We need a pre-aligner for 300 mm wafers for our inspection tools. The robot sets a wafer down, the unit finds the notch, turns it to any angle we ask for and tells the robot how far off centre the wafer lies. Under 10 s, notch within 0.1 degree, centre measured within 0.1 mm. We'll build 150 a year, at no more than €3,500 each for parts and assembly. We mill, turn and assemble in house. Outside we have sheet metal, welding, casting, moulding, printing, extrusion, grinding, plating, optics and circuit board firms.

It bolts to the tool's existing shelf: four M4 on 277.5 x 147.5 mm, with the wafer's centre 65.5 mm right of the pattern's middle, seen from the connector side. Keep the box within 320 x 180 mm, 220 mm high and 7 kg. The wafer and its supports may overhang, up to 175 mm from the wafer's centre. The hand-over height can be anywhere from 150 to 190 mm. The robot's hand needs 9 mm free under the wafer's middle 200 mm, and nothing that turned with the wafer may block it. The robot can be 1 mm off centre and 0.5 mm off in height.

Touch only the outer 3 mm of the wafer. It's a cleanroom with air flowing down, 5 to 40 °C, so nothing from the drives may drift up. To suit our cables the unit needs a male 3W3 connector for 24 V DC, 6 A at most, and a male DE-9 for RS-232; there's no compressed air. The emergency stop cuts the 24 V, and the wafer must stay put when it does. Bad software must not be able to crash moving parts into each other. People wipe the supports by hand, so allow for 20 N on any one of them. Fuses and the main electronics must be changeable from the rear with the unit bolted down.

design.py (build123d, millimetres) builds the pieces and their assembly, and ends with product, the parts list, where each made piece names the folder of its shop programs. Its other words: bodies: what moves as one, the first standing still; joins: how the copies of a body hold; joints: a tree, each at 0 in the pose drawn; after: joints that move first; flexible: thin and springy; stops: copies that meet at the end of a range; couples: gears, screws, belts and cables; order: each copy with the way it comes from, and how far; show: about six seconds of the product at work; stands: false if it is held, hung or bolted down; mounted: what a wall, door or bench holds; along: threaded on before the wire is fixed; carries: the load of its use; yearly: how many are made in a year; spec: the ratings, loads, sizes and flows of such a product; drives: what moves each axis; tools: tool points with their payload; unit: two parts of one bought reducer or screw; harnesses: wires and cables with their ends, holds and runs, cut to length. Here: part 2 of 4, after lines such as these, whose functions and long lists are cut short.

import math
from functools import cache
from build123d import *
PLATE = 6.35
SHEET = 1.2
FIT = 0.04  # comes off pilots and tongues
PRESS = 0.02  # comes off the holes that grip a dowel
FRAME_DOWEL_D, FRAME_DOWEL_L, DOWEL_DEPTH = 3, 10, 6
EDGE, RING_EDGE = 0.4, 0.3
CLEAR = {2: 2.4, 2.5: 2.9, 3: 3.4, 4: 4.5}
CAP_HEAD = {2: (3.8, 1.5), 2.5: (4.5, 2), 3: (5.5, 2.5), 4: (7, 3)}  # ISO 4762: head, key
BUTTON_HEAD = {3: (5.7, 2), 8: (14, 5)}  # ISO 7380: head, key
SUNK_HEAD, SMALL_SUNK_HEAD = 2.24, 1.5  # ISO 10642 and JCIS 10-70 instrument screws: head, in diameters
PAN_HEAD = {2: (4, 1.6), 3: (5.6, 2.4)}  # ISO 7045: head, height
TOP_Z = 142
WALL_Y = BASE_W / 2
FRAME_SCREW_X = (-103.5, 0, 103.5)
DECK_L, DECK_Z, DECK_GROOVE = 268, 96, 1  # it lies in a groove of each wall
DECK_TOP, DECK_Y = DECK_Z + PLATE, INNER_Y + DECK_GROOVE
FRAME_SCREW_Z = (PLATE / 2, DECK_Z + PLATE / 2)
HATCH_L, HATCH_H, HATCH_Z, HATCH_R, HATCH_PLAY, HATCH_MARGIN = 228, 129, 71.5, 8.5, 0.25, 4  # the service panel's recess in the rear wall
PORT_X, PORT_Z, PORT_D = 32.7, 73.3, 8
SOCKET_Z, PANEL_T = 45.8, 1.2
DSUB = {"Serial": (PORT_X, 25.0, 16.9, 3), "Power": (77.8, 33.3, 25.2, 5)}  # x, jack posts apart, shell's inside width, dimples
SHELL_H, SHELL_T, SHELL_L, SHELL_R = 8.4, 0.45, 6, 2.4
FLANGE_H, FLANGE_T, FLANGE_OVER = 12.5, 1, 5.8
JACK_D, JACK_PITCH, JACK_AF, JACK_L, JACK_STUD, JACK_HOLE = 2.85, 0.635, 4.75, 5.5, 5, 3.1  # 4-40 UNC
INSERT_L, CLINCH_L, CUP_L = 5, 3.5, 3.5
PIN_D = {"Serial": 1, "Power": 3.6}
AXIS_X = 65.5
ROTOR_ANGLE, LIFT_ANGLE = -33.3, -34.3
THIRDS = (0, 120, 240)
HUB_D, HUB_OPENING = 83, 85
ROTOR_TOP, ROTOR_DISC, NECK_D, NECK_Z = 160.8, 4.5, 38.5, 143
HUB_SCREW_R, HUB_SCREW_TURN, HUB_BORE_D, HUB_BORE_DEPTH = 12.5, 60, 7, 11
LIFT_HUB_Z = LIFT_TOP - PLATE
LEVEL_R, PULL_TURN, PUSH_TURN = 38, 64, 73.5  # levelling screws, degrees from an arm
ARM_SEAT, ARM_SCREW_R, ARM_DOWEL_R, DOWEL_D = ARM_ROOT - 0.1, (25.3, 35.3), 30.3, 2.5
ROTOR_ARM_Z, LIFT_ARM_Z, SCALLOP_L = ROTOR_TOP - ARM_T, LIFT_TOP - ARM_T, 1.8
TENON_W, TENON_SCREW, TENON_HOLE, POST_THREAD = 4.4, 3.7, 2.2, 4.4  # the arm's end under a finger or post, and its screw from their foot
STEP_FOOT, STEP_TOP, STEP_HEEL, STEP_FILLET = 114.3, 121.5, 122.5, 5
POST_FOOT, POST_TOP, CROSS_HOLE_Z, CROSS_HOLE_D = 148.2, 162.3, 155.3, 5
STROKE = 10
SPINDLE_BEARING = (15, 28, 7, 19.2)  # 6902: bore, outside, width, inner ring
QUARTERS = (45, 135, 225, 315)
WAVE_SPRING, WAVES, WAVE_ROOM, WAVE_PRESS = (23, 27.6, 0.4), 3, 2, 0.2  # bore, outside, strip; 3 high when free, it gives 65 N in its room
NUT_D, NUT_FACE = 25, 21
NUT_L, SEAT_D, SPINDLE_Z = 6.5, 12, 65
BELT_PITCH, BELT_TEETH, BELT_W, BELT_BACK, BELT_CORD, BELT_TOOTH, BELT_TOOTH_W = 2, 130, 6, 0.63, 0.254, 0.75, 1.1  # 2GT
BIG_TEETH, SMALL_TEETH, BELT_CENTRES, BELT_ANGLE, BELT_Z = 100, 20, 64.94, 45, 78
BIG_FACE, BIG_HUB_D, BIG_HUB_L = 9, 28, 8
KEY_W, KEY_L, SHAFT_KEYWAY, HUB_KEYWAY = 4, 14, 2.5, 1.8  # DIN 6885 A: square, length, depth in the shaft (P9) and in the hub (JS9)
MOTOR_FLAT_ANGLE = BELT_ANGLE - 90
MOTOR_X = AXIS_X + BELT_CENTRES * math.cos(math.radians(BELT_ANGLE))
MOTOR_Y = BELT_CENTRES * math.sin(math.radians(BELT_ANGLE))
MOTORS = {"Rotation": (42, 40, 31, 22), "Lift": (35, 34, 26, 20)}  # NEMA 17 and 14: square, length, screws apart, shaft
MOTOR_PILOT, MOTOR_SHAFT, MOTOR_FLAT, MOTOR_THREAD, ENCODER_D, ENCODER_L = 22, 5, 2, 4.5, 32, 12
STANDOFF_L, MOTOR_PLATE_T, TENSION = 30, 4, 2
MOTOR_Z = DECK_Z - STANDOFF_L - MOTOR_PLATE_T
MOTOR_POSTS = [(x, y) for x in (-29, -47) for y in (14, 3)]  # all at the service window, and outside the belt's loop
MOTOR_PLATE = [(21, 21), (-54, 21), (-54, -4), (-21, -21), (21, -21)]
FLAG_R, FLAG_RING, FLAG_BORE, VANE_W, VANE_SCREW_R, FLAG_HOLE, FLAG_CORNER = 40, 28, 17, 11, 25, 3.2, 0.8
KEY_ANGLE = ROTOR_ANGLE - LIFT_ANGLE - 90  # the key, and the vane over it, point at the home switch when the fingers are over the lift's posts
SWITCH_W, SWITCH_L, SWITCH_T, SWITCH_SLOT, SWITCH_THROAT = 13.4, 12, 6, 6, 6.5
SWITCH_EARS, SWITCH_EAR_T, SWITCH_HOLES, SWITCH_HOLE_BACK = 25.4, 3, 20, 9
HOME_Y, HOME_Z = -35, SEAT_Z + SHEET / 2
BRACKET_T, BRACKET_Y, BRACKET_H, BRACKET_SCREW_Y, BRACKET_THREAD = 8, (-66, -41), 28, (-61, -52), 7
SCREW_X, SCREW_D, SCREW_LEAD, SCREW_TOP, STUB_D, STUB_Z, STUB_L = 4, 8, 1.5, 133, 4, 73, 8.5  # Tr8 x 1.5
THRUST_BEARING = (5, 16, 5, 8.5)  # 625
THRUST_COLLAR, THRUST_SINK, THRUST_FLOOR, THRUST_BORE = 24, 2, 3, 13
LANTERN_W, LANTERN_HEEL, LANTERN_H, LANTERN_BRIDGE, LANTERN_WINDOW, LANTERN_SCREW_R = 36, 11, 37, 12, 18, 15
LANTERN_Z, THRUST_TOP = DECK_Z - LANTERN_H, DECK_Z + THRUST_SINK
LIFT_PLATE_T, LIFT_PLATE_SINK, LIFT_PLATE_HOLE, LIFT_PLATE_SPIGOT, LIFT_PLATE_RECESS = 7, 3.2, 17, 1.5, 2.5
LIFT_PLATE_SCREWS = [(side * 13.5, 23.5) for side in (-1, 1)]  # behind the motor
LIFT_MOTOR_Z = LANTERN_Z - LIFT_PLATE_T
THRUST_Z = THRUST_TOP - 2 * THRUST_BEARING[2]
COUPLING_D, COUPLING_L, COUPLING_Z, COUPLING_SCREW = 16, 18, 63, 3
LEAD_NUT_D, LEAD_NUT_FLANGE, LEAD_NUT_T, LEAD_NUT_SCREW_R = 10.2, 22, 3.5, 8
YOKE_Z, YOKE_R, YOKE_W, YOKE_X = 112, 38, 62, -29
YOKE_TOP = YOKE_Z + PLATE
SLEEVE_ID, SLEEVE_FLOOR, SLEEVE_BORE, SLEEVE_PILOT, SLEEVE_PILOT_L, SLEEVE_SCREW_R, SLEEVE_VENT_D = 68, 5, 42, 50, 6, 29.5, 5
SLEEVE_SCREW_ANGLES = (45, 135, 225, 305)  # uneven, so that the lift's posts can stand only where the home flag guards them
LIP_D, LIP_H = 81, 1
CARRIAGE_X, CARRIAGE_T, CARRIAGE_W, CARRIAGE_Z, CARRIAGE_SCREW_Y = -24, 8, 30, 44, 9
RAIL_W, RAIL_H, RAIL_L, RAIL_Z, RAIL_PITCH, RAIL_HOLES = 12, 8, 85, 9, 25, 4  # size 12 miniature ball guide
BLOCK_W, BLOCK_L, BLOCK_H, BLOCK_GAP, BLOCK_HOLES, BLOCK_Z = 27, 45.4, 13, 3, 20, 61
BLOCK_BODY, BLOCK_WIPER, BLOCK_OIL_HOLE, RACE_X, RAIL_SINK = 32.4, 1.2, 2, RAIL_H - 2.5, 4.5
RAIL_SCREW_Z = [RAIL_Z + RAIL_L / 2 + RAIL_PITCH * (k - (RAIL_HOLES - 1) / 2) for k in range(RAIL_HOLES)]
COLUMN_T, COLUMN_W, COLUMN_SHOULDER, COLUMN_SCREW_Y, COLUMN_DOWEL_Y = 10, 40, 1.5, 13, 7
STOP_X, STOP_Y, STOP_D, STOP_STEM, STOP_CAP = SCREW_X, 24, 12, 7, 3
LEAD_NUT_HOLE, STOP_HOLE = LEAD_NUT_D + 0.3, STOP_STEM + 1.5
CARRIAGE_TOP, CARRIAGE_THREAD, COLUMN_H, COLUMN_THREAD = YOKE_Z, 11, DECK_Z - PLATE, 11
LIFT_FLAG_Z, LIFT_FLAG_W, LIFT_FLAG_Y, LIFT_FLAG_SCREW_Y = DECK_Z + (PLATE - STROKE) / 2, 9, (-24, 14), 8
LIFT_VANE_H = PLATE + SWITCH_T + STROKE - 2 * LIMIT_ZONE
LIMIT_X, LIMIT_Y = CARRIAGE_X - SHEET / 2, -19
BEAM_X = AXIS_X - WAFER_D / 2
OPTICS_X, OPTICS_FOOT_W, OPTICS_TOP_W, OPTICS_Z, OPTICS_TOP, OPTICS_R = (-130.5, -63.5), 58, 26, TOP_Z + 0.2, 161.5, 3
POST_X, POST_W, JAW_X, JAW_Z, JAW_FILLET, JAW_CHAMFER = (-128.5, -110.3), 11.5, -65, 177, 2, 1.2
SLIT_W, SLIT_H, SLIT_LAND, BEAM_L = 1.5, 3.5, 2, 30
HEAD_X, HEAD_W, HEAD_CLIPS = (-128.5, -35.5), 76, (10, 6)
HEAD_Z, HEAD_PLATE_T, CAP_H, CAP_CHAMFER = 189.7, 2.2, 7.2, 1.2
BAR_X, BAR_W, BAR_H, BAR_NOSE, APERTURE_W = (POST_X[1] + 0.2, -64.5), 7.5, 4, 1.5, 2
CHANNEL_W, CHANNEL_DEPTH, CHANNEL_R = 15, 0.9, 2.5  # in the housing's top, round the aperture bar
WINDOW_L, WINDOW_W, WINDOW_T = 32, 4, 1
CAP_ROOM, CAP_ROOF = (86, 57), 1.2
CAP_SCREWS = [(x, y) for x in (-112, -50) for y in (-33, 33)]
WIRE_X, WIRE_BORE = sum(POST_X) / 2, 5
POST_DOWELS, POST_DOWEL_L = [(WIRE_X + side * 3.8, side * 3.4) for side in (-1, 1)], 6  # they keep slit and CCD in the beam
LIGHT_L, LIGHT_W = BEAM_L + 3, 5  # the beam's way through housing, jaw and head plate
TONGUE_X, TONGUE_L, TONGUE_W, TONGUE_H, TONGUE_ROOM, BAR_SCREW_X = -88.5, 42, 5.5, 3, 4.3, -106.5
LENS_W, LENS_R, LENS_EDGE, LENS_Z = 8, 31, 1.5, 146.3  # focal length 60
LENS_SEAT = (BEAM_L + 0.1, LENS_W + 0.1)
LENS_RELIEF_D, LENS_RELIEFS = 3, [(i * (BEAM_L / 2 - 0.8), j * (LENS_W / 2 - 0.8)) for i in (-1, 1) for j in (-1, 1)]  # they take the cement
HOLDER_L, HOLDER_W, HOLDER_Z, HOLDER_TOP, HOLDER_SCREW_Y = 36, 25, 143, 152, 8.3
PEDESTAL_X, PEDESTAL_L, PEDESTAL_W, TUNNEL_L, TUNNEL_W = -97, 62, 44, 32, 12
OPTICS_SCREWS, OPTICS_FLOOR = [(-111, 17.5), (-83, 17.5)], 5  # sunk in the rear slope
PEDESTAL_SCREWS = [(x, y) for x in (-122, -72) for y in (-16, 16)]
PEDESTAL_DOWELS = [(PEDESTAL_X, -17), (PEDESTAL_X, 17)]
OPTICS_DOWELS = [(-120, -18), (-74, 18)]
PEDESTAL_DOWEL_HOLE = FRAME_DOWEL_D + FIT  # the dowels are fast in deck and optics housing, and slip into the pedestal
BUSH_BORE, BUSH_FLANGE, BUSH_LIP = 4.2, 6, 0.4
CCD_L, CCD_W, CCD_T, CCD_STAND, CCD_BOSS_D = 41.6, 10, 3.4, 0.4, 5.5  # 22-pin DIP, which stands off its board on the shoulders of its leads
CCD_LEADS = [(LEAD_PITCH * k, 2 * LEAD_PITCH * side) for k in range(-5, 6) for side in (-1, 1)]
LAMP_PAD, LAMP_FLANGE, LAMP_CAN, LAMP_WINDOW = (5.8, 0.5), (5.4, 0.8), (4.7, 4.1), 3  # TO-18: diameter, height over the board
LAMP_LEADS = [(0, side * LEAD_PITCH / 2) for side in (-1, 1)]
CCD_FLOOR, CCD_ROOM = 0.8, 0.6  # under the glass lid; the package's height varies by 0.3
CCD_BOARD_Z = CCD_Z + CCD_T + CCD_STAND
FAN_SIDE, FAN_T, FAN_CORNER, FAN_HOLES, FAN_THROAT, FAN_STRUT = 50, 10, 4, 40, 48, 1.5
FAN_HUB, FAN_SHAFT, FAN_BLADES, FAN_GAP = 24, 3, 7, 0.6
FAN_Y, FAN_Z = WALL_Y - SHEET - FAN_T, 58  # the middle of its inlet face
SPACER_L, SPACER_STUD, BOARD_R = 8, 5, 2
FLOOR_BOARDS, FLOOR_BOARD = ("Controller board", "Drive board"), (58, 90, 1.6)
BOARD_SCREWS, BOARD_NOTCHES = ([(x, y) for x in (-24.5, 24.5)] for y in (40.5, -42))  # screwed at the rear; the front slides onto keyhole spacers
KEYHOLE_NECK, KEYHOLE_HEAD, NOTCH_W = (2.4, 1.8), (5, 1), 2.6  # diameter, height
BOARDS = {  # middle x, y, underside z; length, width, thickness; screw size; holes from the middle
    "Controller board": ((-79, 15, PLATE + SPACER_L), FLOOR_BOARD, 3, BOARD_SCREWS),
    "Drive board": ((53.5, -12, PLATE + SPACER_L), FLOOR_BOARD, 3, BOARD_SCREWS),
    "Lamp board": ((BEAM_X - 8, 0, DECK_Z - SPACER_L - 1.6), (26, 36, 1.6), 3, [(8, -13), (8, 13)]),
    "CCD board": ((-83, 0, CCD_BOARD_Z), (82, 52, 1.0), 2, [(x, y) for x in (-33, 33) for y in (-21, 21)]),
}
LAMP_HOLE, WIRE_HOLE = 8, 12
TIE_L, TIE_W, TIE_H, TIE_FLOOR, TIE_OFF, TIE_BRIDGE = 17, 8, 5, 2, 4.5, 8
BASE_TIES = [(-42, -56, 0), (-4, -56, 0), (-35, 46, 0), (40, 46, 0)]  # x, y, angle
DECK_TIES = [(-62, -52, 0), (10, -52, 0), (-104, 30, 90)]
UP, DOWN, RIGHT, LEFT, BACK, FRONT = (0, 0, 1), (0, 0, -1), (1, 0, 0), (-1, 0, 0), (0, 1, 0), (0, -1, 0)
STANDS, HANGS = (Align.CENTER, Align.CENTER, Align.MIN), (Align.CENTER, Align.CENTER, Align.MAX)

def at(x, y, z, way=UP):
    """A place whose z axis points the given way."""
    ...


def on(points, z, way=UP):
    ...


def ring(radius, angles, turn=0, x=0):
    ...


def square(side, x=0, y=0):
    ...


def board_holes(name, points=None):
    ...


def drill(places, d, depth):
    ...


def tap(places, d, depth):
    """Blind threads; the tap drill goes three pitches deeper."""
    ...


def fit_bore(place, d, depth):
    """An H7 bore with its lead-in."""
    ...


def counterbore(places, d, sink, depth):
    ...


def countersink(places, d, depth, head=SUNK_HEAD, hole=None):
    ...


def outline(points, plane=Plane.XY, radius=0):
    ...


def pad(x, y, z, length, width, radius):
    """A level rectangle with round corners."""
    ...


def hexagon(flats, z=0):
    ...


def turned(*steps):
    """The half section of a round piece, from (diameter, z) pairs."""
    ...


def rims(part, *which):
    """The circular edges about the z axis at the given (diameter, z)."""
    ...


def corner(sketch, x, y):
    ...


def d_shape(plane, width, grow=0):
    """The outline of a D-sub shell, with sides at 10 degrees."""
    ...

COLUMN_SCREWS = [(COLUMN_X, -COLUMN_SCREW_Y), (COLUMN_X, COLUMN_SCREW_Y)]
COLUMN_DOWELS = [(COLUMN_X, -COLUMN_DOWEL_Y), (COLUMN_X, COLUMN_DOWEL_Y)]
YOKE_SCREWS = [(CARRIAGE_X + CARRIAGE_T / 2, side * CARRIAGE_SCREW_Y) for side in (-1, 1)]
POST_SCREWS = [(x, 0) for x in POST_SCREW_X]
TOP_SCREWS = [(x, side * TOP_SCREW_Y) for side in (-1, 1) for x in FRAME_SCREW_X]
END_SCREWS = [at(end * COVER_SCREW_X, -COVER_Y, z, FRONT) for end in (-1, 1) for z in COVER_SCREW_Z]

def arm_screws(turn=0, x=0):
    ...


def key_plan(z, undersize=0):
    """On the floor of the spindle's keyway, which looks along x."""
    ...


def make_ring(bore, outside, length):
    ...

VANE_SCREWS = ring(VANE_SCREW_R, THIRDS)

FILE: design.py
def make_motor_plate():
    with BuildPart() as part:
        extrude(outline(MOTOR_PLATE, radius=4), MOTOR_PLATE_T, dir=UP)
        fit_bore(at(0, 0, 0, DOWN), MOTOR_PILOT, MOTOR_PLATE_T)  # NEMA 17
        drill(on(square(MOTORS["Rotation"][2]), MOTOR_PLATE_T), CLEAR[3], MOTOR_PLATE_T)
        with BuildSketch():  # the slots set the belt's tension
            with Locations(*MOTOR_POSTS):
                SlotCenterToCenter(TENSION, CLEAR[4], rotation=BELT_ANGLE)
        extrude(amount=MOTOR_PLATE_T, mode=Mode.SUBTRACT)
    return part.part


HOME_SCREW_Z = (HOME_Z - SWITCH_HOLES / 2, HOME_Z + SWITCH_HOLES / 2)


def make_home_bracket():
    """Hangs from z = 0."""
    with BuildPart() as part:
        with Locations((0, sum(BRACKET_Y) / 2)):
            Box(BRACKET_T, BRACKET_Y[1] - BRACKET_Y[0], BRACKET_H, align=HANGS)
        tap([at(0, y, 0) for y in BRACKET_SCREW_Y], 3, BRACKET_THREAD)
        drill([at(BRACKET_T / 2, HOME_Y - SWITCH_HOLE_BACK, z - DECK_Z, RIGHT) for z in HOME_SCREW_Z], 3, BRACKET_T)  # M3
    return part.part


# ================================================================ lift drive
def make_lift_sleeve():
    """z = 0 is its face on the yoke. Its bore runs 1 clear of the bearing housing, and its wall keeps the cover's opening shut over the whole stroke."""
    top, pilot = LIFT_HUB_Z - YOKE_TOP, SLEEVE_PILOT - FIT
    with BuildPart() as part:
        revolve(turned((SLEEVE_BORE, -SLEEVE_PILOT_L), (pilot, -SLEEVE_PILOT_L), (pilot, 0), (HUB_D, 0), (HUB_D, top + LIP_H), (LIP_D, top + LIP_H),
                       (LIP_D, top), (SLEEVE_ID, top), (SLEEVE_ID, SLEEVE_FLOOR), (SLEEVE_BORE, SLEEVE_FLOOR)), Axis.Z)
        chamfer(rims(part, (pilot, -SLEEVE_PILOT_L), (HUB_D, 0), (SLEEVE_ID, top), (SLEEVE_BORE, SLEEVE_FLOOR)), EDGE)
        drill(on(ring(SLEEVE_SCREW_R, SLEEVE_SCREW_ANGLES), SLEEVE_FLOOR), CLEAR[3], SLEEVE_FLOOR)
        drill(on(ring(SLEEVE_SCREW_R, QUARTERS, 45), SLEEVE_FLOOR), SLEEVE_VENT_D, SLEEVE_FLOOR)  # the fan draws air down past the rotor's neck
        tap(on(ring(LEVEL_R, THIRDS, LIFT_ANGLE + PULL_TURN), top), 2.5, 6)
    return part.part


def make_lift_yoke():
    with BuildPart() as part:
        with BuildSketch() as plan:
            with Locations((AXIS_X, 0)):
                Circle(YOKE_R)
                Rectangle(AXIS_X - YOKE_X, YOKE_W, align=(Align.MAX, Align.CENTER))
            fillet(plan.vertices().filter_by_position(Axis.X, YOKE_X, AXIS_X), 8)
        extrude(amount=PLATE)
        fit_bore(at(AXIS_X, 0, PLATE), SLEEVE_PILOT, PLATE)
        drill(on(ring(SLEEVE_SCREW_R, SLEEVE_SCREW_ANGLES, x=AXIS_X), PLATE), 3, PLATE)  # M3
        drill(on(ring(SLEEVE_SCREW_R, QUARTERS, 45, AXIS_X), PLATE), SLEEVE_VENT_D, PLATE)
        drill([at(SCREW_X, 0, PLATE)], LEAD_NUT_HOLE, PLATE)
        drill(on(ring(LEAD_NUT_SCREW_R, QUARTERS, x=SCREW_X), PLATE), CLEAR[3], PLATE)
        drill(on(YOKE_SCREWS, PLATE), CLEAR[4], PLATE)
        drill([at(STOP_X, STOP_Y, PLATE)], STOP_HOLE, PLATE)
    return part.part


CARRIAGE_THREADS = [at(CARRIAGE_T / 2, y, CARRIAGE_TOP - BLOCK_Z) for _, y in YOKE_SCREWS]
COLUMN_THREADS = [at(-COLUMN_T / 2, y, z, way) for _, y in COLUMN_SCREWS for z, way in ((COLUMN_H, UP), (0, DOWN))]
COLUMN_DOWEL_HOLES = [at(-COLUMN_T / 2, y, COLUMN_H) for _, y in COLUMN_DOWELS]


def make_lift_carriage():
    """x = 0 is its face on the guide block, z = 0 the block's middle."""
    low, top = CARRIAGE_Z - BLOCK_Z, CARRIAGE_TOP - BLOCK_Z
    with BuildPart() as part:
        with Locations((CARRIAGE_T / 2, 0, low)):
            Box(CARRIAGE_T, CARRIAGE_W, top - low, align=STANDS)
        counterbore([at(CARRIAGE_T, y, z, RIGHT) for y, z in square(BLOCK_HOLES)], 3, 3, CARRIAGE_T)
        drill([at(0, side * LIFT_FLAG_SCREW_Y, LIFT_FLAG_Z - BLOCK_Z, LEFT) for side in (-1, 1)], 3, CARRIAGE_T)  # M3
        tap(CARRIAGE_THREADS, 4, CARRIAGE_THREAD)
    return part.part


def make_guide_column():
    """x = 0 is the rail's seat, z = 0 its foot on the base."""
    with BuildPart() as part:
        with BuildSketch():
            Rectangle(COLUMN_T, COLUMN_W, align=(Align.MAX, Align.CENTER))
            with Locations((0, RAIL_W / 2)):  # the rail's reference shoulder
                Rectangle(COLUMN_SHOULDER, (COLUMN_W - RAIL_W) / 2, align=(Align.MIN, Align.MIN))
        extrude(amount=COLUMN_H)
        counterbore([at(-COLUMN_T, 0, z - PLATE, LEFT) for z in RAIL_SCREW_Z], 4, RAIL_SINK, COLUMN_T)
        tap(COLUMN_THREADS, 4, COLUMN_THREAD)
        drill(COLUMN_DOWEL_HOLES, FRAME_DOWEL_D + PRESS, DOWEL_DEPTH)
    return part.part


def lantern_plan():
    return pad(0, LANTERN_HEEL / 2, 0, LANTERN_W, LANTERN_W + LANTERN_HEEL, 2)


def make_motor_lantern():
    """One bore centres both the thrust sleeve and the motor's plate, at z = 0. Shaft and coupling leave to the rear, between its two legs."""
    with BuildPart() as part:
        extrude(lantern_plan(), LANTERN_H)
        Hole(MOTOR_PILOT / 2)
        chamfer(rims(part, (MOTOR_PILOT, LANTERN_H)), RING_EDGE)
        Box(LANTERN_WINDOW, 2 * LANTERN_W, LANTERN_H - LANTERN_BRIDGE, align=STANDS, mode=Mode.SUBTRACT)
        tap(on(ring(LANTERN_SCREW_R, QUARTERS, 45), LANTERN_H), 3, 7)
        tap(on(LIFT_PLATE_SCREWS, 0, DOWN), 4, 11)
    return part.part


def make_lift_motor_plate():
    """The motor's face (NEMA 14) is z = 0."""
    spigot, top = MOTOR_PILOT - FIT, LIFT_PLATE_T + LIFT_PLATE_SPIGOT
    with BuildPart() as part:
        extrude(lantern_plan(), LIFT_PLATE_T)
        Cylinder(spigot / 2, top, align=STANDS)
        chamfer(rims(part, (spigot, top)), EDGE)
        Hole(LIFT_PLATE_HOLE / 2)
        fit_bore(at(0, 0, 0, DOWN), MOTOR_PILOT, LIFT_PLATE_RECESS)
        counterbore(on(square(MOTORS["Lift"][2]), LIFT_PLATE_T), 3, LIFT_PLATE_SINK, LIFT_PLATE_T)
        drill(on(LIFT_PLATE_SCREWS, LIFT_PLATE_T), CLEAR[4], LIFT_PLATE_T)
    return part.part


def make_thrust_sleeve():
    """Its collar rests on the lantern at z = 0 and centres it in the deck. The outer rings stand 0.2 proud, and bear on the deck."""
    seat, floor, top = THRUST_BEARING[1], THRUST_Z - DECK_Z, THRUST_SINK - 0.2
    body, collar, low = MOTOR_PILOT - FIT / 2, THRUST_COLLAR - FIT, floor - THRUST_FLOOR
    with BuildPart() as part:
        revolve(turned((THRUST_BORE, low), (body, low), (body, 0), (collar, 0), (collar, top), (seat, top), (seat, floor), (THRUST_BORE, floor)), Axis.Z)
        chamfer(rims(part, (body, low), (collar, top), (seat, top)), EDGE)
    return part.part


STOP_H = YOKE_TOP + STROKE - DECK_TOP


def make_lower_stop():
    """The yoke comes down on its shoulder; its stem spaces the upper stop."""
    shoulder = YOKE_Z - DECK_TOP
    with BuildPart() as part:
        revolve(turned((CLEAR[4], 0), (STOP_D, 0), (STOP_D, shoulder), (STOP_STEM, shoulder), (STOP_STEM, STOP_H), (CLEAR[4], STOP_H)), Axis.Z)
        chamfer(rims(part, (STOP_D, shoulder)), EDGE)
    return part.part


def make_upper_stop():
    with BuildPart() as part:
        Cylinder(STOP_D / 2, STOP_CAP, align=STANDS)
        Hole(CLEAR[4] / 2)
        chamfer(rims(part, (STOP_D, STOP_CAP)), EDGE)
    return part.part


def make_lift_flag():
    """Its vane shades both switches along the stroke. It sinks out of the one on the deck when the lift is down, and rises out of the one under the deck when it is up."""
    tip, heel = LIFT_FLAG_Y
    with BuildPart() as part:
        with BuildSketch() as blank:
            with Locations((tip, 0)):
                Rectangle(heel - tip, LIFT_FLAG_W, align=(Align.MIN, Align.CENTER))
                Rectangle(LIFT_FLAG_W, LIFT_VANE_H, align=(Align.MIN, Align.CENTER))
            fillet(blank.vertices(), FLAG_CORNER)
            with GridLocations(2 * LIFT_FLAG_SCREW_Y, 0, 2, 1):
                Circle(FLAG_HOLE / 2, mode=Mode.SUBTRACT)
        extrude(amount=SHEET)
    return part.part


# ================================================================ edge sensor
PEDESTAL_H = OPTICS_Z - DECK_TOP
POST_SINK, HOLDER_SINK = 9, 3  # counterbores


def light_way(x, z):
    return pad(x, 0, z, LIGHT_L, LIGHT_W, LIGHT_W / 2)


def channel_plan():
    """From the post out through the housing's end."""
    length = OPTICS_X[1] + CHANNEL_R - POST_X[1]
    return pad(POST_X[1] + length / 2, 0, OPTICS_TOP - OPTICS_Z, length, CHANNEL_W, CHANNEL_R)


def make_sensor_pedestal():
    """The light tunnel from the lamp up to the lens"""
    with BuildPart() as part:
        extrude(pad(PEDESTAL_X, 0, 0, PEDESTAL_L, PEDESTAL_W, 3), PEDESTAL_H)
        extrude(pad(BEAM_X, 0, 0, TUNNEL_L, TUNNEL_W, TUNNEL_W / 2), PEDESTAL_H, mode=Mode.SUBTRACT)
        drill([at(WIRE_X, 0, PEDESTAL_H)], WIRE_HOLE, PEDESTAL_H)
        tap(on(PEDESTAL_SCREWS, 0, DOWN) + on(OPTICS_SCREWS, PEDESTAL_H), 4, 11)
        drill(on(PEDESTAL_DOWELS, 0, DOWN) + on(OPTICS_DOWELS, PEDESTAL_H), PEDESTAL_DOWEL_HOLE, DOWEL_DEPTH)
    return part.part


def make_optics_housing():
    """It comes off its dowels from outside, with lens, slit and CCD still in line, and so frees the cover."""
    height = OPTICS_TOP - OPTICS_Z
    with BuildPart() as part:
        with BuildSketch(Plane.YZ.offset(OPTICS_X[0])) as end:
            Polygon((-OPTICS_FOOT_W / 2, 0), (OPTICS_FOOT_W / 2, 0), (OPTICS_FOOT_W / 2, EDGE), (OPTICS_TOP_W / 2, height),
                    (-OPTICS_TOP_W / 2, height), (-OPTICS_FOOT_W / 2, EDGE), align=None)
            fillet(end.vertices().group_by(Axis.Y)[-1], OPTICS_R)
        extrude(amount=OPTICS_X[1] - OPTICS_X[0])
        extrude(pad(BEAM_X, 0, 0, HOLDER_L + 0.2, HOLDER_W + 0.2, 3.5), HOLDER_TOP - OPTICS_Z, mode=Mode.SUBTRACT)
        extrude(channel_plan(), -CHANNEL_DEPTH, mode=Mode.SUBTRACT)
        extrude(light_way(BEAM_X, 0), height, mode=Mode.SUBTRACT)
        extrude(pad(TONGUE_X, 0, height, TONGUE_L, TONGUE_W, TONGUE_W / 2), -TONGUE_ROOM, mode=Mode.SUBTRACT)
        counterbore([at(BAR_SCREW_X, 0, 0, DOWN)], 2, POST_SINK, height)
        drill([at(WIRE_X, 0, height)], WIRE_BORE, height)
        counterbore(on(POST_SCREWS, 0, DOWN), 2.5, POST_SINK, height)
        drill(on(POST_DOWELS, height), DOWEL_D - PRESS, POST_DOWEL_L / 2)
        counterbore(on(OPTICS_SCREWS, height), 4, height - OPTICS_FLOOR, height)
        drill(on(OPTICS_DOWELS, 0, DOWN), FRAME_DOWEL_D - PRESS, DOWEL_DEPTH)
        tap([at(BEAM_X, side * HOLDER_SCREW_Y, HOLDER_TOP - OPTICS_Z, DOWN) for side in (-1, 1)], 2.5, 5.5)
    return part.part


def make_sensor_post():
    jaw, top = JAW_Z - OPTICS_TOP, HEAD_Z - OPTICS_TOP
    with BuildPart() as part:
        with BuildSketch(Plane.XZ) as side:
            Polygon((POST_X[0], 0), (POST_X[1], 0), (POST_X[1], jaw), (JAW_X, jaw), (JAW_X, top), (POST_X[0], top), align=None)
            fillet(corner(side, POST_X[1], jaw), JAW_FILLET)
        extrude(amount=POST_W / 2, both=True)
        chamfer(part.edges().filter_by(Axis.Y).group_by(Axis.X)[-1].sort_by(Axis.Z)[0], JAW_CHAMFER)
        # the slit runs out at the jaw's nose, and shades the CCD from room light
        extrude(pad(BEAM_X + 5, 0, jaw, BEAM_L + 10, SLIT_W, SLIT_W / 2), SLIT_H, mode=Mode.SUBTRACT)
        extrude(light_way(BEAM_X, jaw + SLIT_LAND), top, mode=Mode.SUBTRACT)
        drill([at(WIRE_X, 0, top)], WIRE_BORE, top)
        tap(on(POST_SCREWS, 0, DOWN) + on(POST_SCREWS, top), 2.5, 7)
        drill(on(POST_DOWELS, 0, DOWN), DOWEL_D + PRESS, POST_DOWEL_L / 2 + 1)
    return part.part


def head_plan():
    (x0, x1), y, (back, nose) = HEAD_X, HEAD_W / 2, HEAD_CLIPS
    half = [(x0, back - y), (x0 + back, -y), (x1 - nose, -y), (x1, nose - y)]
    return outline(half + [(u, -v) for u, v in reversed(half)])


def make_head_plate():
    boss = CCD_BOARD_Z - HEAD_Z
    with BuildPart() as part:
        extrude(head_plan(), HEAD_PLATE_T, dir=UP)
        with Locations(*board_holes("CCD board")):
            Cylinder(CCD_BOSS_D / 2, boss, align=STANDS)
        drill(on(board_holes("CCD board"), boss), 2, boss)  # M2
        extrude(pad(BEAM_X, 0, CCD_FLOOR, CCD_L + 3, CCD_W + 4, 3.5), HEAD_PLATE_T, mode=Mode.SUBTRACT)
        extrude(light_way(BEAM_X, 0), HEAD_PLATE_T, mode=Mode.SUBTRACT)
        drill([at(WIRE_X, 0, HEAD_PLATE_T)], WIRE_BORE, HEAD_PLATE_T)
        countersink(on(POST_SCREWS, HEAD_PLATE_T), 2.5, HEAD_PLATE_T)
        countersink(on(CAP_SCREWS, 0, DOWN), 2, HEAD_PLATE_T)
    return part.part


def make_head_cap():
    with BuildPart() as part:
        extrude(head_plan(), CAP_H, dir=UP)
        chamfer(part.edges().group_by(Axis.Z)[-1], CAP_CHAMFER)
        extrude(pad(sum(HEAD_X) / 2, 0, 0, *CAP_ROOM, 4.5), CAP_H - CAP_ROOF, mode=Mode.SUBTRACT)
        tap(on(CAP_SCREWS, 0, DOWN), 2, 4.4)
    return part.part


def make_aperture_bar():
    """x = 0 is the beam's middle, z = 0 the floor of the housing's channel."""
    x0, x1 = (x - BEAM_X for x in BAR_X)
    with BuildPart() as part:
        with BuildSketch(Plane.XZ):
            Polygon((x0, 0), (x1, 0), (x1, BAR_H - BAR_NOSE), (x1 - BAR_NOSE, BAR_H), (x0, BAR_H), align=None)
        extrude(amount=BAR_W / 2, both=True)
        width = TONGUE_W - 2 * FIT
        extrude(pad(TONGUE_X - BEAM_X, 0, 0, TONGUE_L - 2 * FIT, width, width / 2), -TONGUE_H)
        tap([at(BAR_SCREW_X - BEAM_X, 0, -TONGUE_H, DOWN)], 2, 4.4)
        extrude(pad(0, 0, -TONGUE_H, BEAM_L, APERTURE_W, APERTURE_W / 2), TONGUE_H + BAR_H, mode=Mode.SUBTRACT)
        extrude(pad(0, 0, BAR_H, WINDOW_L + 2.4, WINDOW_W + 0.1, 1.2), -WINDOW_T, mode=Mode.SUBTRACT)
    return part.part


def make_lens_holder():
    """Seats the lens one focal length above the lamp"""
    height = HOLDER_TOP - HOLDER_Z
    with BuildPart() as part:
        extrude(pad(0, 0, 0, HOLDER_L, HOLDER_W, 4), height)
        with BuildSketch(Plane.XY.offset(LENS_Z - HOLDER_Z)):
            Rectangle(*LENS_SEAT)
            with Locations(*LENS_RELIEFS):
                Circle(LENS_RELIEF_D / 2)
        extrude(amount=height, mode=Mode.SUBTRACT)
        extrude(pad(0, 0, 0, BEAM_L - 1, LIGHT_W, LIGHT_W / 2), height, mode=Mode.SUBTRACT)
        counterbore([at(0, side * HOLDER_SCREW_Y, 0, DOWN) for side in (-1, 1)], 2.5, HOLDER_SINK, height)
    return part.part


# ================================================================ boards
def board_plan(name):
    length, width, _ = BOARDS[name][1]
    with BuildSketch() as plan:
        RectangleRounded(length, width, BOARD_R)
        if name in FLOOR_BOARDS:
            for x, y in BOARD_NOTCHES:
                with Locations((x, -width / 2)):
                    SlotCenterToCenter(width + 2 * y, NOTCH_W, rotation=90, mode=Mode.SUBTRACT)
    return plan.sketch


def bare_board(name, leads=(), lead_hole=0):
    """leads: those of the part that stands in the beam."""
    (middle, _, _), (_, _, thick), screw, holes = BOARDS[name]
    with BuildPart() as part:
        extrude(board_plan(name), thick)
        drill(on(holes, thick), screw + 0.2, thick)
        if leads:
            drill([at(BEAM_X - middle + x, y, thick) for x, y in leads], lead_hole, thick)
    return part.part


def make_controller_board():
    return bare_board("Controller board")


def make_drive_board():
    return bare_board("Drive board")


def make_lamp_board():
    return bare_board("Lamp board", LAMP_LEADS, 0.9)


def make_ccd_board():
    return bare_board("CCD board", CCD_LEADS, 0.8)


# ================================================================ bought parts
@cache
def make_screw(standard, d, length):
    tip = min(0.12 * d, 0.6)
    shank = [(0, -length), (d - 2 * tip, -length), (d, tip - length)]
    with BuildPart() as part:
        if standard == "ISO4762":
            head, key = CAP_HEAD[d]
            revolve(turned(*shank, (d, 0), (head, 0), (head, 0.9 * d), (0.9 * head, d), (0, d)), Axis.Z)
            extrude(hexagon(key, d), -0.55 * d, mode=Mode.SUBTRACT)
        elif standard == "ISO10642":
            revolve(turned(*shank, (d, (1 - SUNK_HEAD) * d / 2), (SUNK_HEAD * d, 0), (0, 0)), Axis.Z)
            extrude(hexagon(0.62 * d), -0.44 * d, mode=Mode.SUBTRACT)
        elif standard == "JCIS":
            revolve(turned(*shank, (d, (1 - SMALL_SUNK_HEAD) * d / 2), (SMALL_SUNK_HEAD * d, 0), (0, 0)), Axis.Z)
            with PolarLocations(0, 2, 0, 180):
                Box(d, 0.2 * d, 0.4 * d, align=HANGS, mode=Mode.SUBTRACT)
        elif standard == "ISO4026":
            revolve(turned(*shank, (d, 0), (0, 0)), Axis.Z)
            extrude(hexagon(d / 2), -0.39 * length, mode=Mode.SUBTRACT)
        elif standard == "ISO7380":
            head, key = BUTTON_HEAD[d]
            high = 0.55 * d
            with BuildSketch(Plane.XZ):
                with BuildLine():
                    Polyline((0.22 * head, high), (0, high), *[(u / 2, z) for u, z in shank], (d / 2, 0), (head / 2, 0), (head / 2, 0.15 * high))
                    RadiusArc((head / 2, 0.15 * high), (0.22 * head, high), -0.6 * head)
                make_face()
            revolve(axis=Axis.Z)
            extrude(hexagon(key, high), -0.6 * high, mode=Mode.SUBTRACT)
        else:
            head, high = PAN_HEAD[d]
            revolve(turned(*shank, (d, 0), (head, 0), (head, high), (0, high)), Axis.Z)
            fillet(rims(part, (head, high)), 0.55 * high)
            with Locations(Pos(0, 0, high), Pos(0, 0, high) * Rot(Z=90)):
                Box(0.5 * head, 0.2 * d, 0.6 * high, align=HANGS, mode=Mode.SUBTRACT)
    return part.part


@cache
def make_nut(d, flats, height):
    with BuildPart() as part:
        Cylinder(flats * 0.58, height, align=STANDS)
        chamfer(part.edges().filter_by(GeomType.CIRCLE), flats * 0.085)
        extrude(hexagon(flats), height, mode=Mode.INTERSECT)
        Hole(d / 2)
    return part.part


@cache
def make_stop_nut(d, flats, hex_height, height):
    """Its collar holds a nylon ring."""
    with BuildPart() as part:
        Cylinder(flats * 0.58, hex_height, align=STANDS)
        chamfer(part.edges().filter_by(GeomType.CIRCLE), flats * 0.085)
        extrude(hexagon(flats), hex_height, mode=Mode.INTERSECT)
        Cylinder(flats * 0.47, height, align=STANDS)
        chamfer(part.edges().sort_by(Axis.Z)[-1], EDGE)
        Hole(d / 2)
    return part.part


@cache
def make_dowel(d, length):
    with BuildPart() as part:
        Cylinder(d / 2, length, align=STANDS)
        chamfer(part.edges().filter_by(GeomType.CIRCLE), d / 10)
    return part.part

@cache
def make_standoff(d, flats, length, stud, depth):
    """Hexagonal, male and female; its stud points down from z = 0."""
    with BuildPart() as part:
        Cylinder(flats * 0.58, length, align=STANDS)
        chamfer(part.edges().filter_by(GeomType.CIRCLE), flats * 0.085)
        extrude(hexagon(flats), length, mode=Mode.INTERSECT)
        Cylinder(d / 2, stud, align=HANGS)
        drill([at(0, 0, length)], d, depth)
    return part.part


@cache
def make_keyhole_spacer():
    """A board's notch slides under its head."""
    with BuildPart() as part:
        extrude(hexagon(M3_NUT[1]), SPACER_L)
        Cylinder(M3_NUT[0] / 2, SPACER_STUD, align=HANGS)
        for d, height in (KEYHOLE_NECK, KEYHOLE_HEAD):
            with Locations(part.faces().sort_by(Axis.Z)[-1]):
                Cylinder(d / 2, height, align=STANDS)
    return part.part


def make_inner_ring(bearing):
    bore, _, width, inner = bearing
    with BuildPart() as part:
        add(make_ring(bore, inner, width))
        chamfer(rims(part, (bore, 0), (bore, width)), RING_EDGE)
    return part.part


def make_outer_ring(bearing):
    """With balls and shields."""
    _, outside, width, inner = bearing
    with BuildPart() as part:
        Cylinder(outside / 2, width, align=STANDS)
        Hole(inner / 2 + 0.03)
        chamfer(rims(part, (outside, 0), (outside, width)), RING_EDGE)
        drill([at(0, 0, width), at(0, 0, 0, DOWN)], outside - (outside - inner) * 0.45, 0.3)
    return part.part


def make_wave_spring():
    """It stands on the outer ring at z = 0, and its crests press into the housing's shoulder."""
    bore, outside, strip = WAVE_SPRING
    angles = range(0, 360, 10)
    heights = [(WAVE_ROOM + WAVE_PRESS - strip) * (1 + math.cos(math.radians(WAVES * a))) / 2 for a in angles]
    rails = [Edge.make_spline([Vector(x, y, z) for (x, y), z in zip(ring(d / 2, angles), heights)], periodic=True) for d in (bore, outside)]
    with BuildPart() as part:
        add(Solid.extrude(Face.make_surface_from_curves(*rails), (0, 0, strip)))
    return part.part


def make_spindle_key():
    with BuildPart() as part:
        extrude(key_plan(0), KEY_W)
    return part.part


def make_lock_nut():
    """Its nose, at z = 0, bears on the inner ring only."""
    with BuildPart() as part:
        revolve(turned((SPINDLE_BEARING[0], -NUT_L), (NUT_D, -NUT_L), (NUT_D, -1.2), (NUT_FACE, 0), (SPINDLE_BEARING[0], 0)), Axis.Z)
        with PolarLocations(NUT_D / 2, 4):
            Box(4, 4, NUT_L, align=HANGS, mode=Mode.SUBTRACT)
    return part.part


def pitch_radius(teeth):
    return teeth * BELT_PITCH / (2 * math.pi)


def toothed(cord, teeth, width, depth):
    """The face inside a pitch line that runs anticlockwise, with a round groove for each tooth."""
    grooves = []
    for k in range(teeth):
        point, along = cord @ (k / teeth), cord % (k / teeth)
        inward = Vector(UP).cross(along)
        land = point + inward * BELT_CORD
        grooves.append(Edge.make_three_point_arc(land - along * width / 2, land + inward * depth, land + along * width / 2))
    return Face(Wire([edge for k, groove in enumerate(grooves) for edge in (Edge.make_line(grooves[k - 1] @ 1, groove @ 0), groove)]))


def make_pulley(teeth, face, hub_d, hub_l, bore, screw, flange=0, first_groove=0):
    """z = 0 is the belt's middle; the hub hangs below, with its set screw along x."""
    with BuildPart() as part:
        extrude(Rot(Z=first_groove) * toothed(Wire.make_circle(pitch_radius(teeth)), teeth, BELT_TOOTH_W + 0.15, BELT_TOOTH + 0.05), face / 2, both=True)
        with Locations((0, 0, -face / 2)):
            Cylinder(hub_d / 2, hub_l, align=HANGS)
        if flange:
            with Locations((0, 0, face / 2)):
                Cylinder(hub_d / 2, flange, align=STANDS)
        Hole(bore / 2)
        drill([at(hub_d / 2, 0, -(face + hub_l) / 2, RIGHT)], screw, hub_d / 2)
    return part.part


def make_spindle_pulley():
    """Ordered with its keyway under the set screw, and three tapped side holes, one in line with them."""
    with BuildPart() as part:
        add(make_pulley(BIG_TEETH, BIG_FACE, BIG_HUB_D, BIG_HUB_L, SEAT_D, 4, first_groove=BELT_ANGLE - KEY_ANGLE))
        with Locations((0, 0, BIG_FACE / 2)):
            Box(SEAT_D / 2 + HUB_KEYWAY, KEY_W, BIG_FACE + BIG_HUB_L, align=(Align.MIN, Align.CENTER, Align.MAX), mode=Mode.SUBTRACT)
        drill(on(VANE_SCREWS, BIG_FACE / 2), 3, BIG_FACE)  # M3
    return part.part


def make_belt():
    """Round the spindle at the origin and the motor on +x."""
    big, small = pitch_radius(BIG_TEETH), pitch_radius(SMALL_TEETH)
    leaves = math.degrees(math.acos((big - small) / BELT_CENTRES))

    def loop(out):
        with BuildLine():
            first = CenterArc((0, 0), big + out, 180, 180 - leaves)
            far = CenterArc((BELT_CENTRES, 0), small + out, -leaves, 2 * leaves)
            last = CenterArc((0, 0), big + out, leaves, 180 - leaves)
            spans = Line(first @ 1, far @ 0), Line(far @ 1, last @ 0)
        return Wire([curve.edge() for curve in (first, spans[0], far, spans[1], last)])

    with BuildPart() as part:
        extrude(Face(loop(BELT_BACK - BELT_CORD)), BELT_W / 2, both=True)
        extrude(toothed(loop(0), BELT_TEETH, BELT_TOOTH_W, BELT_TOOTH), BELT_W, both=True, mode=Mode.SUBTRACT)
    return part.part


def motor_socket(kind):
    side, length, _, _ = MOTORS[kind]
    return at(-side / 2 - 6, 0, 4 - length, LEFT)


ENCODER_SOCKET = at(-ENCODER_D / 2 - 5, 0, 4 - MOTORS["Rotation"][1] - ENCODER_L, LEFT)


def make_motor_case(kind):
    """Its face is z = 0."""
    side, length, apart, _ = MOTORS[kind]
    with BuildPart() as part:
        Box(side, side, length, align=HANGS)
        chamfer(part.edges().filter_by(Axis.Z), 3)
        with Locations((0, 0, -length / 2)):  # the stack between the end shields
            with PolarLocations(side * 0.7, 4, 45):
                Box(7, side / 2, length - 17, mode=Mode.SUBTRACT)
        Cylinder((MOTOR_PILOT - FIT) / 2, 2, align=STANDS)
        with Locations(motor_socket(kind)):
            Box(16, 6, 12, align=HANGS)
        if kind == "Rotation":
            with Locations((0, 0, -length)):
                Cylinder(ENCODER_D / 2, ENCODER_L, align=HANGS)
            with Locations(ENCODER_SOCKET):
                Box(14, 6, 10, align=HANGS)
        drill([at(0, 0, 2)], MOTOR_SHAFT + 0.06, length)
        drill(on(square(apart), 0), 3, MOTOR_THREAD + 0.5)
    return part.part


def make_motor_shaft(kind):
    _, length, _, out = MOTORS[kind]
    with BuildPart() as part:
        with Locations((0, 0, out)):
            Cylinder(MOTOR_SHAFT / 2, out + length - 2, align=HANGS)
        with Locations((MOTOR_FLAT, 0, out)):
            Box(MOTOR_SHAFT, MOTOR_SHAFT, out - 4, align=(Align.MIN, Align.CENTER, Align.MAX), mode=Mode.SUBTRACT)
    return part.part


def make_lead_screw():
    """z = 0 is its shoulder on the thrust bearings. Below it: journal, M5, stub with a flat."""
    journal, stub, end, top = THRUST_BEARING[0], STUB_Z + STUB_L - THRUST_TOP, STUB_Z - THRUST_TOP, SCREW_TOP - THRUST_TOP
    with BuildPart() as part:
        revolve(turned((0, end), (STUB_D, end), (STUB_D, stub), (journal, stub), (journal, 0), (SCREW_D, 0), (SCREW_D, top), (0, top)), Axis.Z)
        chamfer(rims(part, (SCREW_D, top), (STUB_D, end)), EDGE)
        with Locations((STUB_D / 2 - 0.5, 0, stub)):
            Box(STUB_D, STUB_D, STUB_L, align=(Align.MIN, Align.CENTER, Align.MAX), mode=Mode.SUBTRACT)
    return part.part


def make_lead_nut():
    """z = 0 is the flange's face under the yoke."""
    with BuildPart() as part:
        Cylinder(LEAD_NUT_FLANGE / 2, LEAD_NUT_T, align=HANGS)
        with Locations((0, 0, -5)):
            Cylinder(LEAD_NUT_D / 2, 15, align=STANDS)
        Hole(SCREW_D / 2 + 0.05)
        drill(on(ring(LEAD_NUT_SCREW_R, QUARTERS), 0), 3, LEAD_NUT_T)
    return part.part


COUPLING_SCREW_Z = (COUPLING_SCREW, COUPLING_L - COUPLING_SCREW)


def make_coupling():
    with BuildPart() as part:
        Cylinder(COUPLING_D / 2, COUPLING_L, align=STANDS)
        Hole(STUB_D / 2)
        drill([at(0, 0, 0, DOWN)], MOTOR_SHAFT, COUPLING_L - 6)
        for k in range(4):  # the beam cuts
            with Locations(Pos(0, 0, 6.9 + 1.4 * k) * Rot(Z=180 * k) * Pos(-3.5, 0)):
                Box(COUPLING_D, COUPLING_D + 1, 0.5, align=(Align.MIN, Align.CENTER, Align.CENTER), mode=Mode.SUBTRACT)
        drill([at(COUPLING_D / 2, 0, z, RIGHT) for z in COUPLING_SCREW_Z], 3, COUPLING_D / 2)
    return part.part


def make_guide_rail():
    """Stands on z = 0 with its foot at x = 0, and is screwed from behind."""
    with BuildPart() as part:
        with BuildSketch():
            Rectangle(RAIL_H, RAIL_W, align=(Align.MIN, Align.CENTER))
            with Locations((RACE_X, -RAIL_W / 2), (RACE_X, RAIL_W / 2)):
                Circle(1.2, mode=Mode.SUBTRACT)
        extrude(amount=RAIL_L)
        drill([at(0, 0, z - RAIL_Z, LEFT) for z in RAIL_SCREW_Z], 4, RAIL_H)  # M4
    return part.part


def make_guide_block():
    """Steel body, return caps and wipers, with a grease hole at each end."""
    with BuildPart() as part:
        for length, inset in ((BLOCK_BODY, 0), (BLOCK_L - 2 * BLOCK_WIPER, 0.3), (BLOCK_L, 0.6)):
            with BuildSketch():
                with Locations((BLOCK_GAP, 0)):
                    Rectangle(BLOCK_H - BLOCK_GAP - inset, BLOCK_W - 2 * inset, align=(Align.MIN, Align.CENTER))
                Rectangle(RAIL_H + 0.03, RAIL_W + 0.06, align=(Align.MIN, Align.CENTER), mode=Mode.SUBTRACT)
                with Locations((RACE_X, -RAIL_W / 2), (RACE_X, RAIL_W / 2)):  # the rows of balls
                    Circle(1.17)
            extrude(amount=length / 2, both=True)
        drill([at(BLOCK_H, y, z, RIGHT) for y, z in square(BLOCK_HOLES)], 3, 4)
        drill([at((RAIL_H + BLOCK_H) / 2 - 0.3, 0, end * BLOCK_L / 2, (0, 0, end)) for end in (-1, 1)], BLOCK_OIL_HOLE, 4)
    return part.part


def make_fan_case():
    """z = 0 is the inlet face. Four struts carry the motor across the outlet."""
    with BuildPart() as part:
        extrude(pad(0, 0, 0, FAN_SIDE, FAN_SIDE, FAN_CORNER), FAN_T)
        Hole(FAN_THROAT / 2)
        with BuildSketch(Plane.XY.offset(FAN_T)):
            Circle(FAN_HUB / 2)
            with PolarLocations(0, 2, 45, 180):
                Rectangle(FAN_SIDE, 2 * FAN_STRUT)
        extrude(amount=-FAN_STRUT)
        with Locations((0, 0, FAN_T)):
            Cylinder(FAN_HUB / 2 - 3, FAN_T - 2.5, align=HANGS)
        drill([at(0, 0, 0, DOWN)], FAN_SHAFT + 0.06, FAN_T - 1)
        drill(on(square(FAN_HOLES), FAN_T), CLEAR[3], FAN_T)
    return part.part


def make_fan_impeller():
    """Turning anticlockwise about z, it blows along z."""
    height = FAN_T - FAN_STRUT - 2 * FAN_GAP
    with BuildPart() as part:
        with BuildSketch(*[Rot(Z=360 * k / FAN_BLADES) * at(FAN_HUB / 2 - 3, 0, FAN_GAP + height / 2, RIGHT) for k in range(FAN_BLADES)]):
            Rectangle(10, 0.8, rotation=-35)
        extrude(amount=FAN_HUB)
        with Locations((0, 0, FAN_GAP)):
            Cylinder(FAN_HUB / 2, height, align=STANDS)
            Cylinder(FAN_THROAT / 2 - FAN_GAP, height, align=STANDS, mode=Mode.INTERSECT)
        drill([at(0, 0, FAN_GAP + height)], FAN_HUB - 5, height - 1.2)
        with Locations((0, 0, FAN_GAP)):
            Cylinder(FAN_SHAFT / 2, height + 1, align=STANDS)
    return part.part


@cache
def make_photo_switch():
    """Lies on z = 0, with the fork's mouth at y = 0, open toward +y."""
    with BuildPart() as part:
        with BuildSketch():
            Rectangle(SWITCH_W, SWITCH_L, align=(Align.CENTER, Align.MAX))
            Rectangle(SWITCH_SLOT, SWITCH_THROAT, align=(Align.CENTER, Align.MAX), mode=Mode.SUBTRACT)
        extrude(amount=SWITCH_T)
        for side in (-1, 1):
            extrude(pad(side * (SWITCH_EARS / 2 - 4.5), -SWITCH_HOLE_BACK, 0, 9, 6, 3), SWITCH_EAR_T)
            drill([at(side * SWITCH_HOLES / 2, -SWITCH_HOLE_BACK, SWITCH_EAR_T)], 3.2, SWITCH_EAR_T)
    return part.part


def make_lens():
    with BuildPart() as part:
        with BuildSketch(Plane.XZ):
            with BuildLine():
                Polyline((-BEAM_L / 2, LENS_EDGE), (-BEAM_L / 2, 0), (BEAM_L / 2, 0), (BEAM_L / 2, LENS_EDGE))
                RadiusArc((-BEAM_L / 2, LENS_EDGE), (BEAM_L / 2, LENS_EDGE), LENS_R)
            make_face()
        extrude(amount=LENS_W / 2, both=True)
    return part.part


def make_window():
    with BuildPart() as part:
        Box(WINDOW_L, WINDOW_W, WINDOW_T, align=STANDS)
    return part.part


def make_ccd():
    """Its glass lid looks down."""
    with BuildPart() as part:
        Box(CCD_L - 4, CCD_W - 1, 0.7, align=STANDS)
        with Locations((0, 0, CCD_T)):
            Box(CCD_L, CCD_W, CCD_T - 0.7, align=HANGS)
            with Locations(*CCD_LEADS):
                Box(0.5, 0.25, 4)
                Box(1.2, 0.25, 2 * CCD_STAND)
    return part.part


def make_lamp():
    """Its spot, 0.15 across and 1.5 over the board, lies at the lens's focus, so that the shadow's edge is sharp to 0.05."""
    with BuildPart() as part:
        for d, height in (LAMP_PAD, LAMP_FLANGE, LAMP_CAN):
            Cylinder(d / 2, height, align=STANDS)
        drill([at(0, 0, LAMP_CAN[1])], LAMP_WINDOW, RING_EDGE)
        with Locations(*LAMP_LEADS):
            Box(0.5, 0.5, 2.8, align=HANGS)
    return part.part


def make_dsub_shell(kind):
    """z = 0 is the flange's face behind the panel; the shell points along +z."""
    _, posts, width, dimples = DSUB[kind]
    with BuildPart() as part:
        extrude(pad(0, 0, 0, posts + FLANGE_OVER, FLANGE_H, 1), -FLANGE_T)
        extrude(d_shape(Plane.XY.offset(-INSERT_L), width, SHELL_T), INSERT_L + SHELL_L, dir=UP)
        extrude(d_shape(Plane.XY.offset(-INSERT_L), width), INSERT_L + SHELL_L, dir=UP, mode=Mode.SUBTRACT)
        with GridLocations(posts, 0, 2, 1):  # clinch nuts
            Cylinder(2.5, CLINCH_L, align=HANGS)
            Hole(JACK_D / 2)
        with Locations((0, 0, SHELL_L - 2)):  # grounding dimples
            with GridLocations((width - 7) / (dimples - 0.5), SHELL_H + 2 * SHELL_T + 3, dimples, 2):
                Sphere(1.75, mode=Mode.SUBTRACT)
    return part.part


def make_dsub_insert(kind, pins):
    with BuildPart() as part:
        extrude(d_shape(Plane.XY, DSUB[kind][2]), INSERT_L, dir=DOWN)
        drill(on(pins, 0), PIN_D[kind], INSERT_L)
    return part.part


@cache
def make_dsub_pin(kind):
    """With its solder cup."""
    d, tip, tail = PIN_D[kind], SHELL_L - 0.8, -INSERT_L - CUP_L
    with BuildPart() as part:
        revolve(turned((0, tip), (d, tip), (d, tail), (0.7 * d, tail), (0.7 * d, tail + 3), (0, tail + 3)), Axis.Z)
        fillet(rims(part, (d, tip)), 0.4 * d)
    return part.part


def make_cable_bush():
    """z = 0 is the underside of its lip."""
    outside = WIRE_BORE - FIT
    with BuildPart() as part:
        revolve(turned((BUSH_BORE, -HEAD_PLATE_T), (outside, -HEAD_PLATE_T), (outside, 0), (BUSH_FLANGE, 0), (BUSH_FLANGE, BUSH_LIP), (BUSH_BORE, BUSH_LIP)), Axis.Z)
        fillet(rims(part, (BUSH_BORE, BUSH_LIP)), BUSH_LIP)
    return part.part


@cache
def make_tie_mount():
    """Screwed down at the origin; a cable tie passes under its bridge, along y."""
    with BuildPart() as part:
        extrude(pad(TIE_OFF, 0, 0, TIE_L, TIE_W, 2), TIE_FLOOR)
        with Locations((TIE_BRIDGE, 0)):
            Box(7, TIE_W - 2, TIE_H, align=STANDS)
        with Locations((TIE_BRIDGE, 0, TIE_FLOOR)):
            Box(4, TIE_W, 1.6, align=STANDS, mode=Mode.SUBTRACT)
        Hole(CLEAR[3] / 2)
    return part.part


# ================================================================ places
def on_axis(z, angle=0):
    return Pos(AXIS_X, 0, z) * Rot(Z=angle)


def socket(kind, x=0, y=0):
    return at(DSUB[kind][0], PANEL_T - WALL_Y, SOCKET_Z, FRONT) * Pos(x, y)


def board_top(name):
    return BOARDS[name][0][2] + BOARDS[name][1][2]


BIG_PULLEY = on_axis(BELT_Z, KEY_ANGLE)
SMALL_PULLEY = Pos(MOTOR_X, MOTOR_Y, BELT_Z) * Rot(Z=MOTOR_FLAT_ANGLE)
ROTATION_CASE, LIFT_CASE = Pos(MOTOR_X, MOTOR_Y, MOTOR_Z), Pos(SCREW_X, 0, LIFT_MOTOR_Z) * Rot(Z=-90)
LIFT_AXIS = Pos(SCREW_X, 0, 0) * Rot(Z=90)  # the flats face the service window
FAN = at(0, FAN_Y, FAN_Z, BACK)
SERVICE_PANEL = Rot(Z=180) * at(0, SHEET - WALL_Y, HATCH_Z, FRONT)
BOARD_STANDOFF = (3, 5.5, SPACER_L, SPACER_STUD, 6)  # thread, flats, length, stud, tapped depth
MOTOR_STANDOFF = (4, 7, STANDOFF_L, 6, 10)
JACK_POST = (JACK_D, JACK_AF, JACK_L, JACK_STUD, 4.5)
M3_NUT = (3, 5.5, 2.4)  # ISO 4032: thread, flats, height
PHOTO_SWITCHES = [Pos(AXIS_X - SWITCH_T / 2, HOME_Y, HOME_Z) * Rot(Y=90), Pos(LIMIT_X, LIMIT_Y, DECK_Z) * Rot(Y=180), Pos(LIMIT_X, LIMIT_Y, DECK_TOP)]
TIES = [at(x, y, PLATE) * Rot(Z=angle) for x, y, angle in BASE_TIES] + [at(x, y, DECK_Z, DOWN) * Rot(Z=-angle) for x, y, angle in DECK_TIES]

SCREWS = {  # standard, thread, length, places
    "Wall screw": ("ISO4762", 2.5, 10, [at(x, side * (WALL_Y - 2.5), z, (0, side, 0)) for side in (-1, 1) for z in FRAME_SCREW_Z for x in FRAME_SCREW_X]),
    "Top cover screw": ("ISO7380", 3, 6, on(TOP_SCREWS, TOP_Z)),
    "End cover screw": ("ISO7380", 3, 6, END_SCREWS),
    "Port plug": ("ISO7380", PORT_D, 8, [at(PORT_X, -WALL_Y, PORT_Z, FRONT)]),
    "Rotor hub screw": ("ISO4762", 3, 12, on(ring(HUB_SCREW_R, THIRDS, ROTOR_ANGLE + HUB_SCREW_TURN, AXIS_X), ROTOR_TOP - HUB_BORE_DEPTH)),
    "Rotor arm screw": ("ISO10642", 2, 4, on(arm_screws(ROTOR_ANGLE, AXIS_X), ROTOR_TOP - ROTOR_DISC, DOWN)),
    "Lift arm screw": ("ISO10642", 2, 6, on(arm_screws(LIFT_ANGLE, AXIS_X), LIFT_HUB_Z, DOWN)),
    "Finger screw": ("JCIS", 2, 6, on(ring(STEP_FOOT + TENON_SCREW, THIRDS, ROTOR_ANGLE, AXIS_X), ROTOR_ARM_Z, DOWN)),
    "Lift post screw": ("JCIS", 2, 6, on(ring(POST_FOOT + TENON_SCREW, THIRDS, LIFT_ANGLE, AXIS_X), LIFT_ARM_Z, DOWN)),
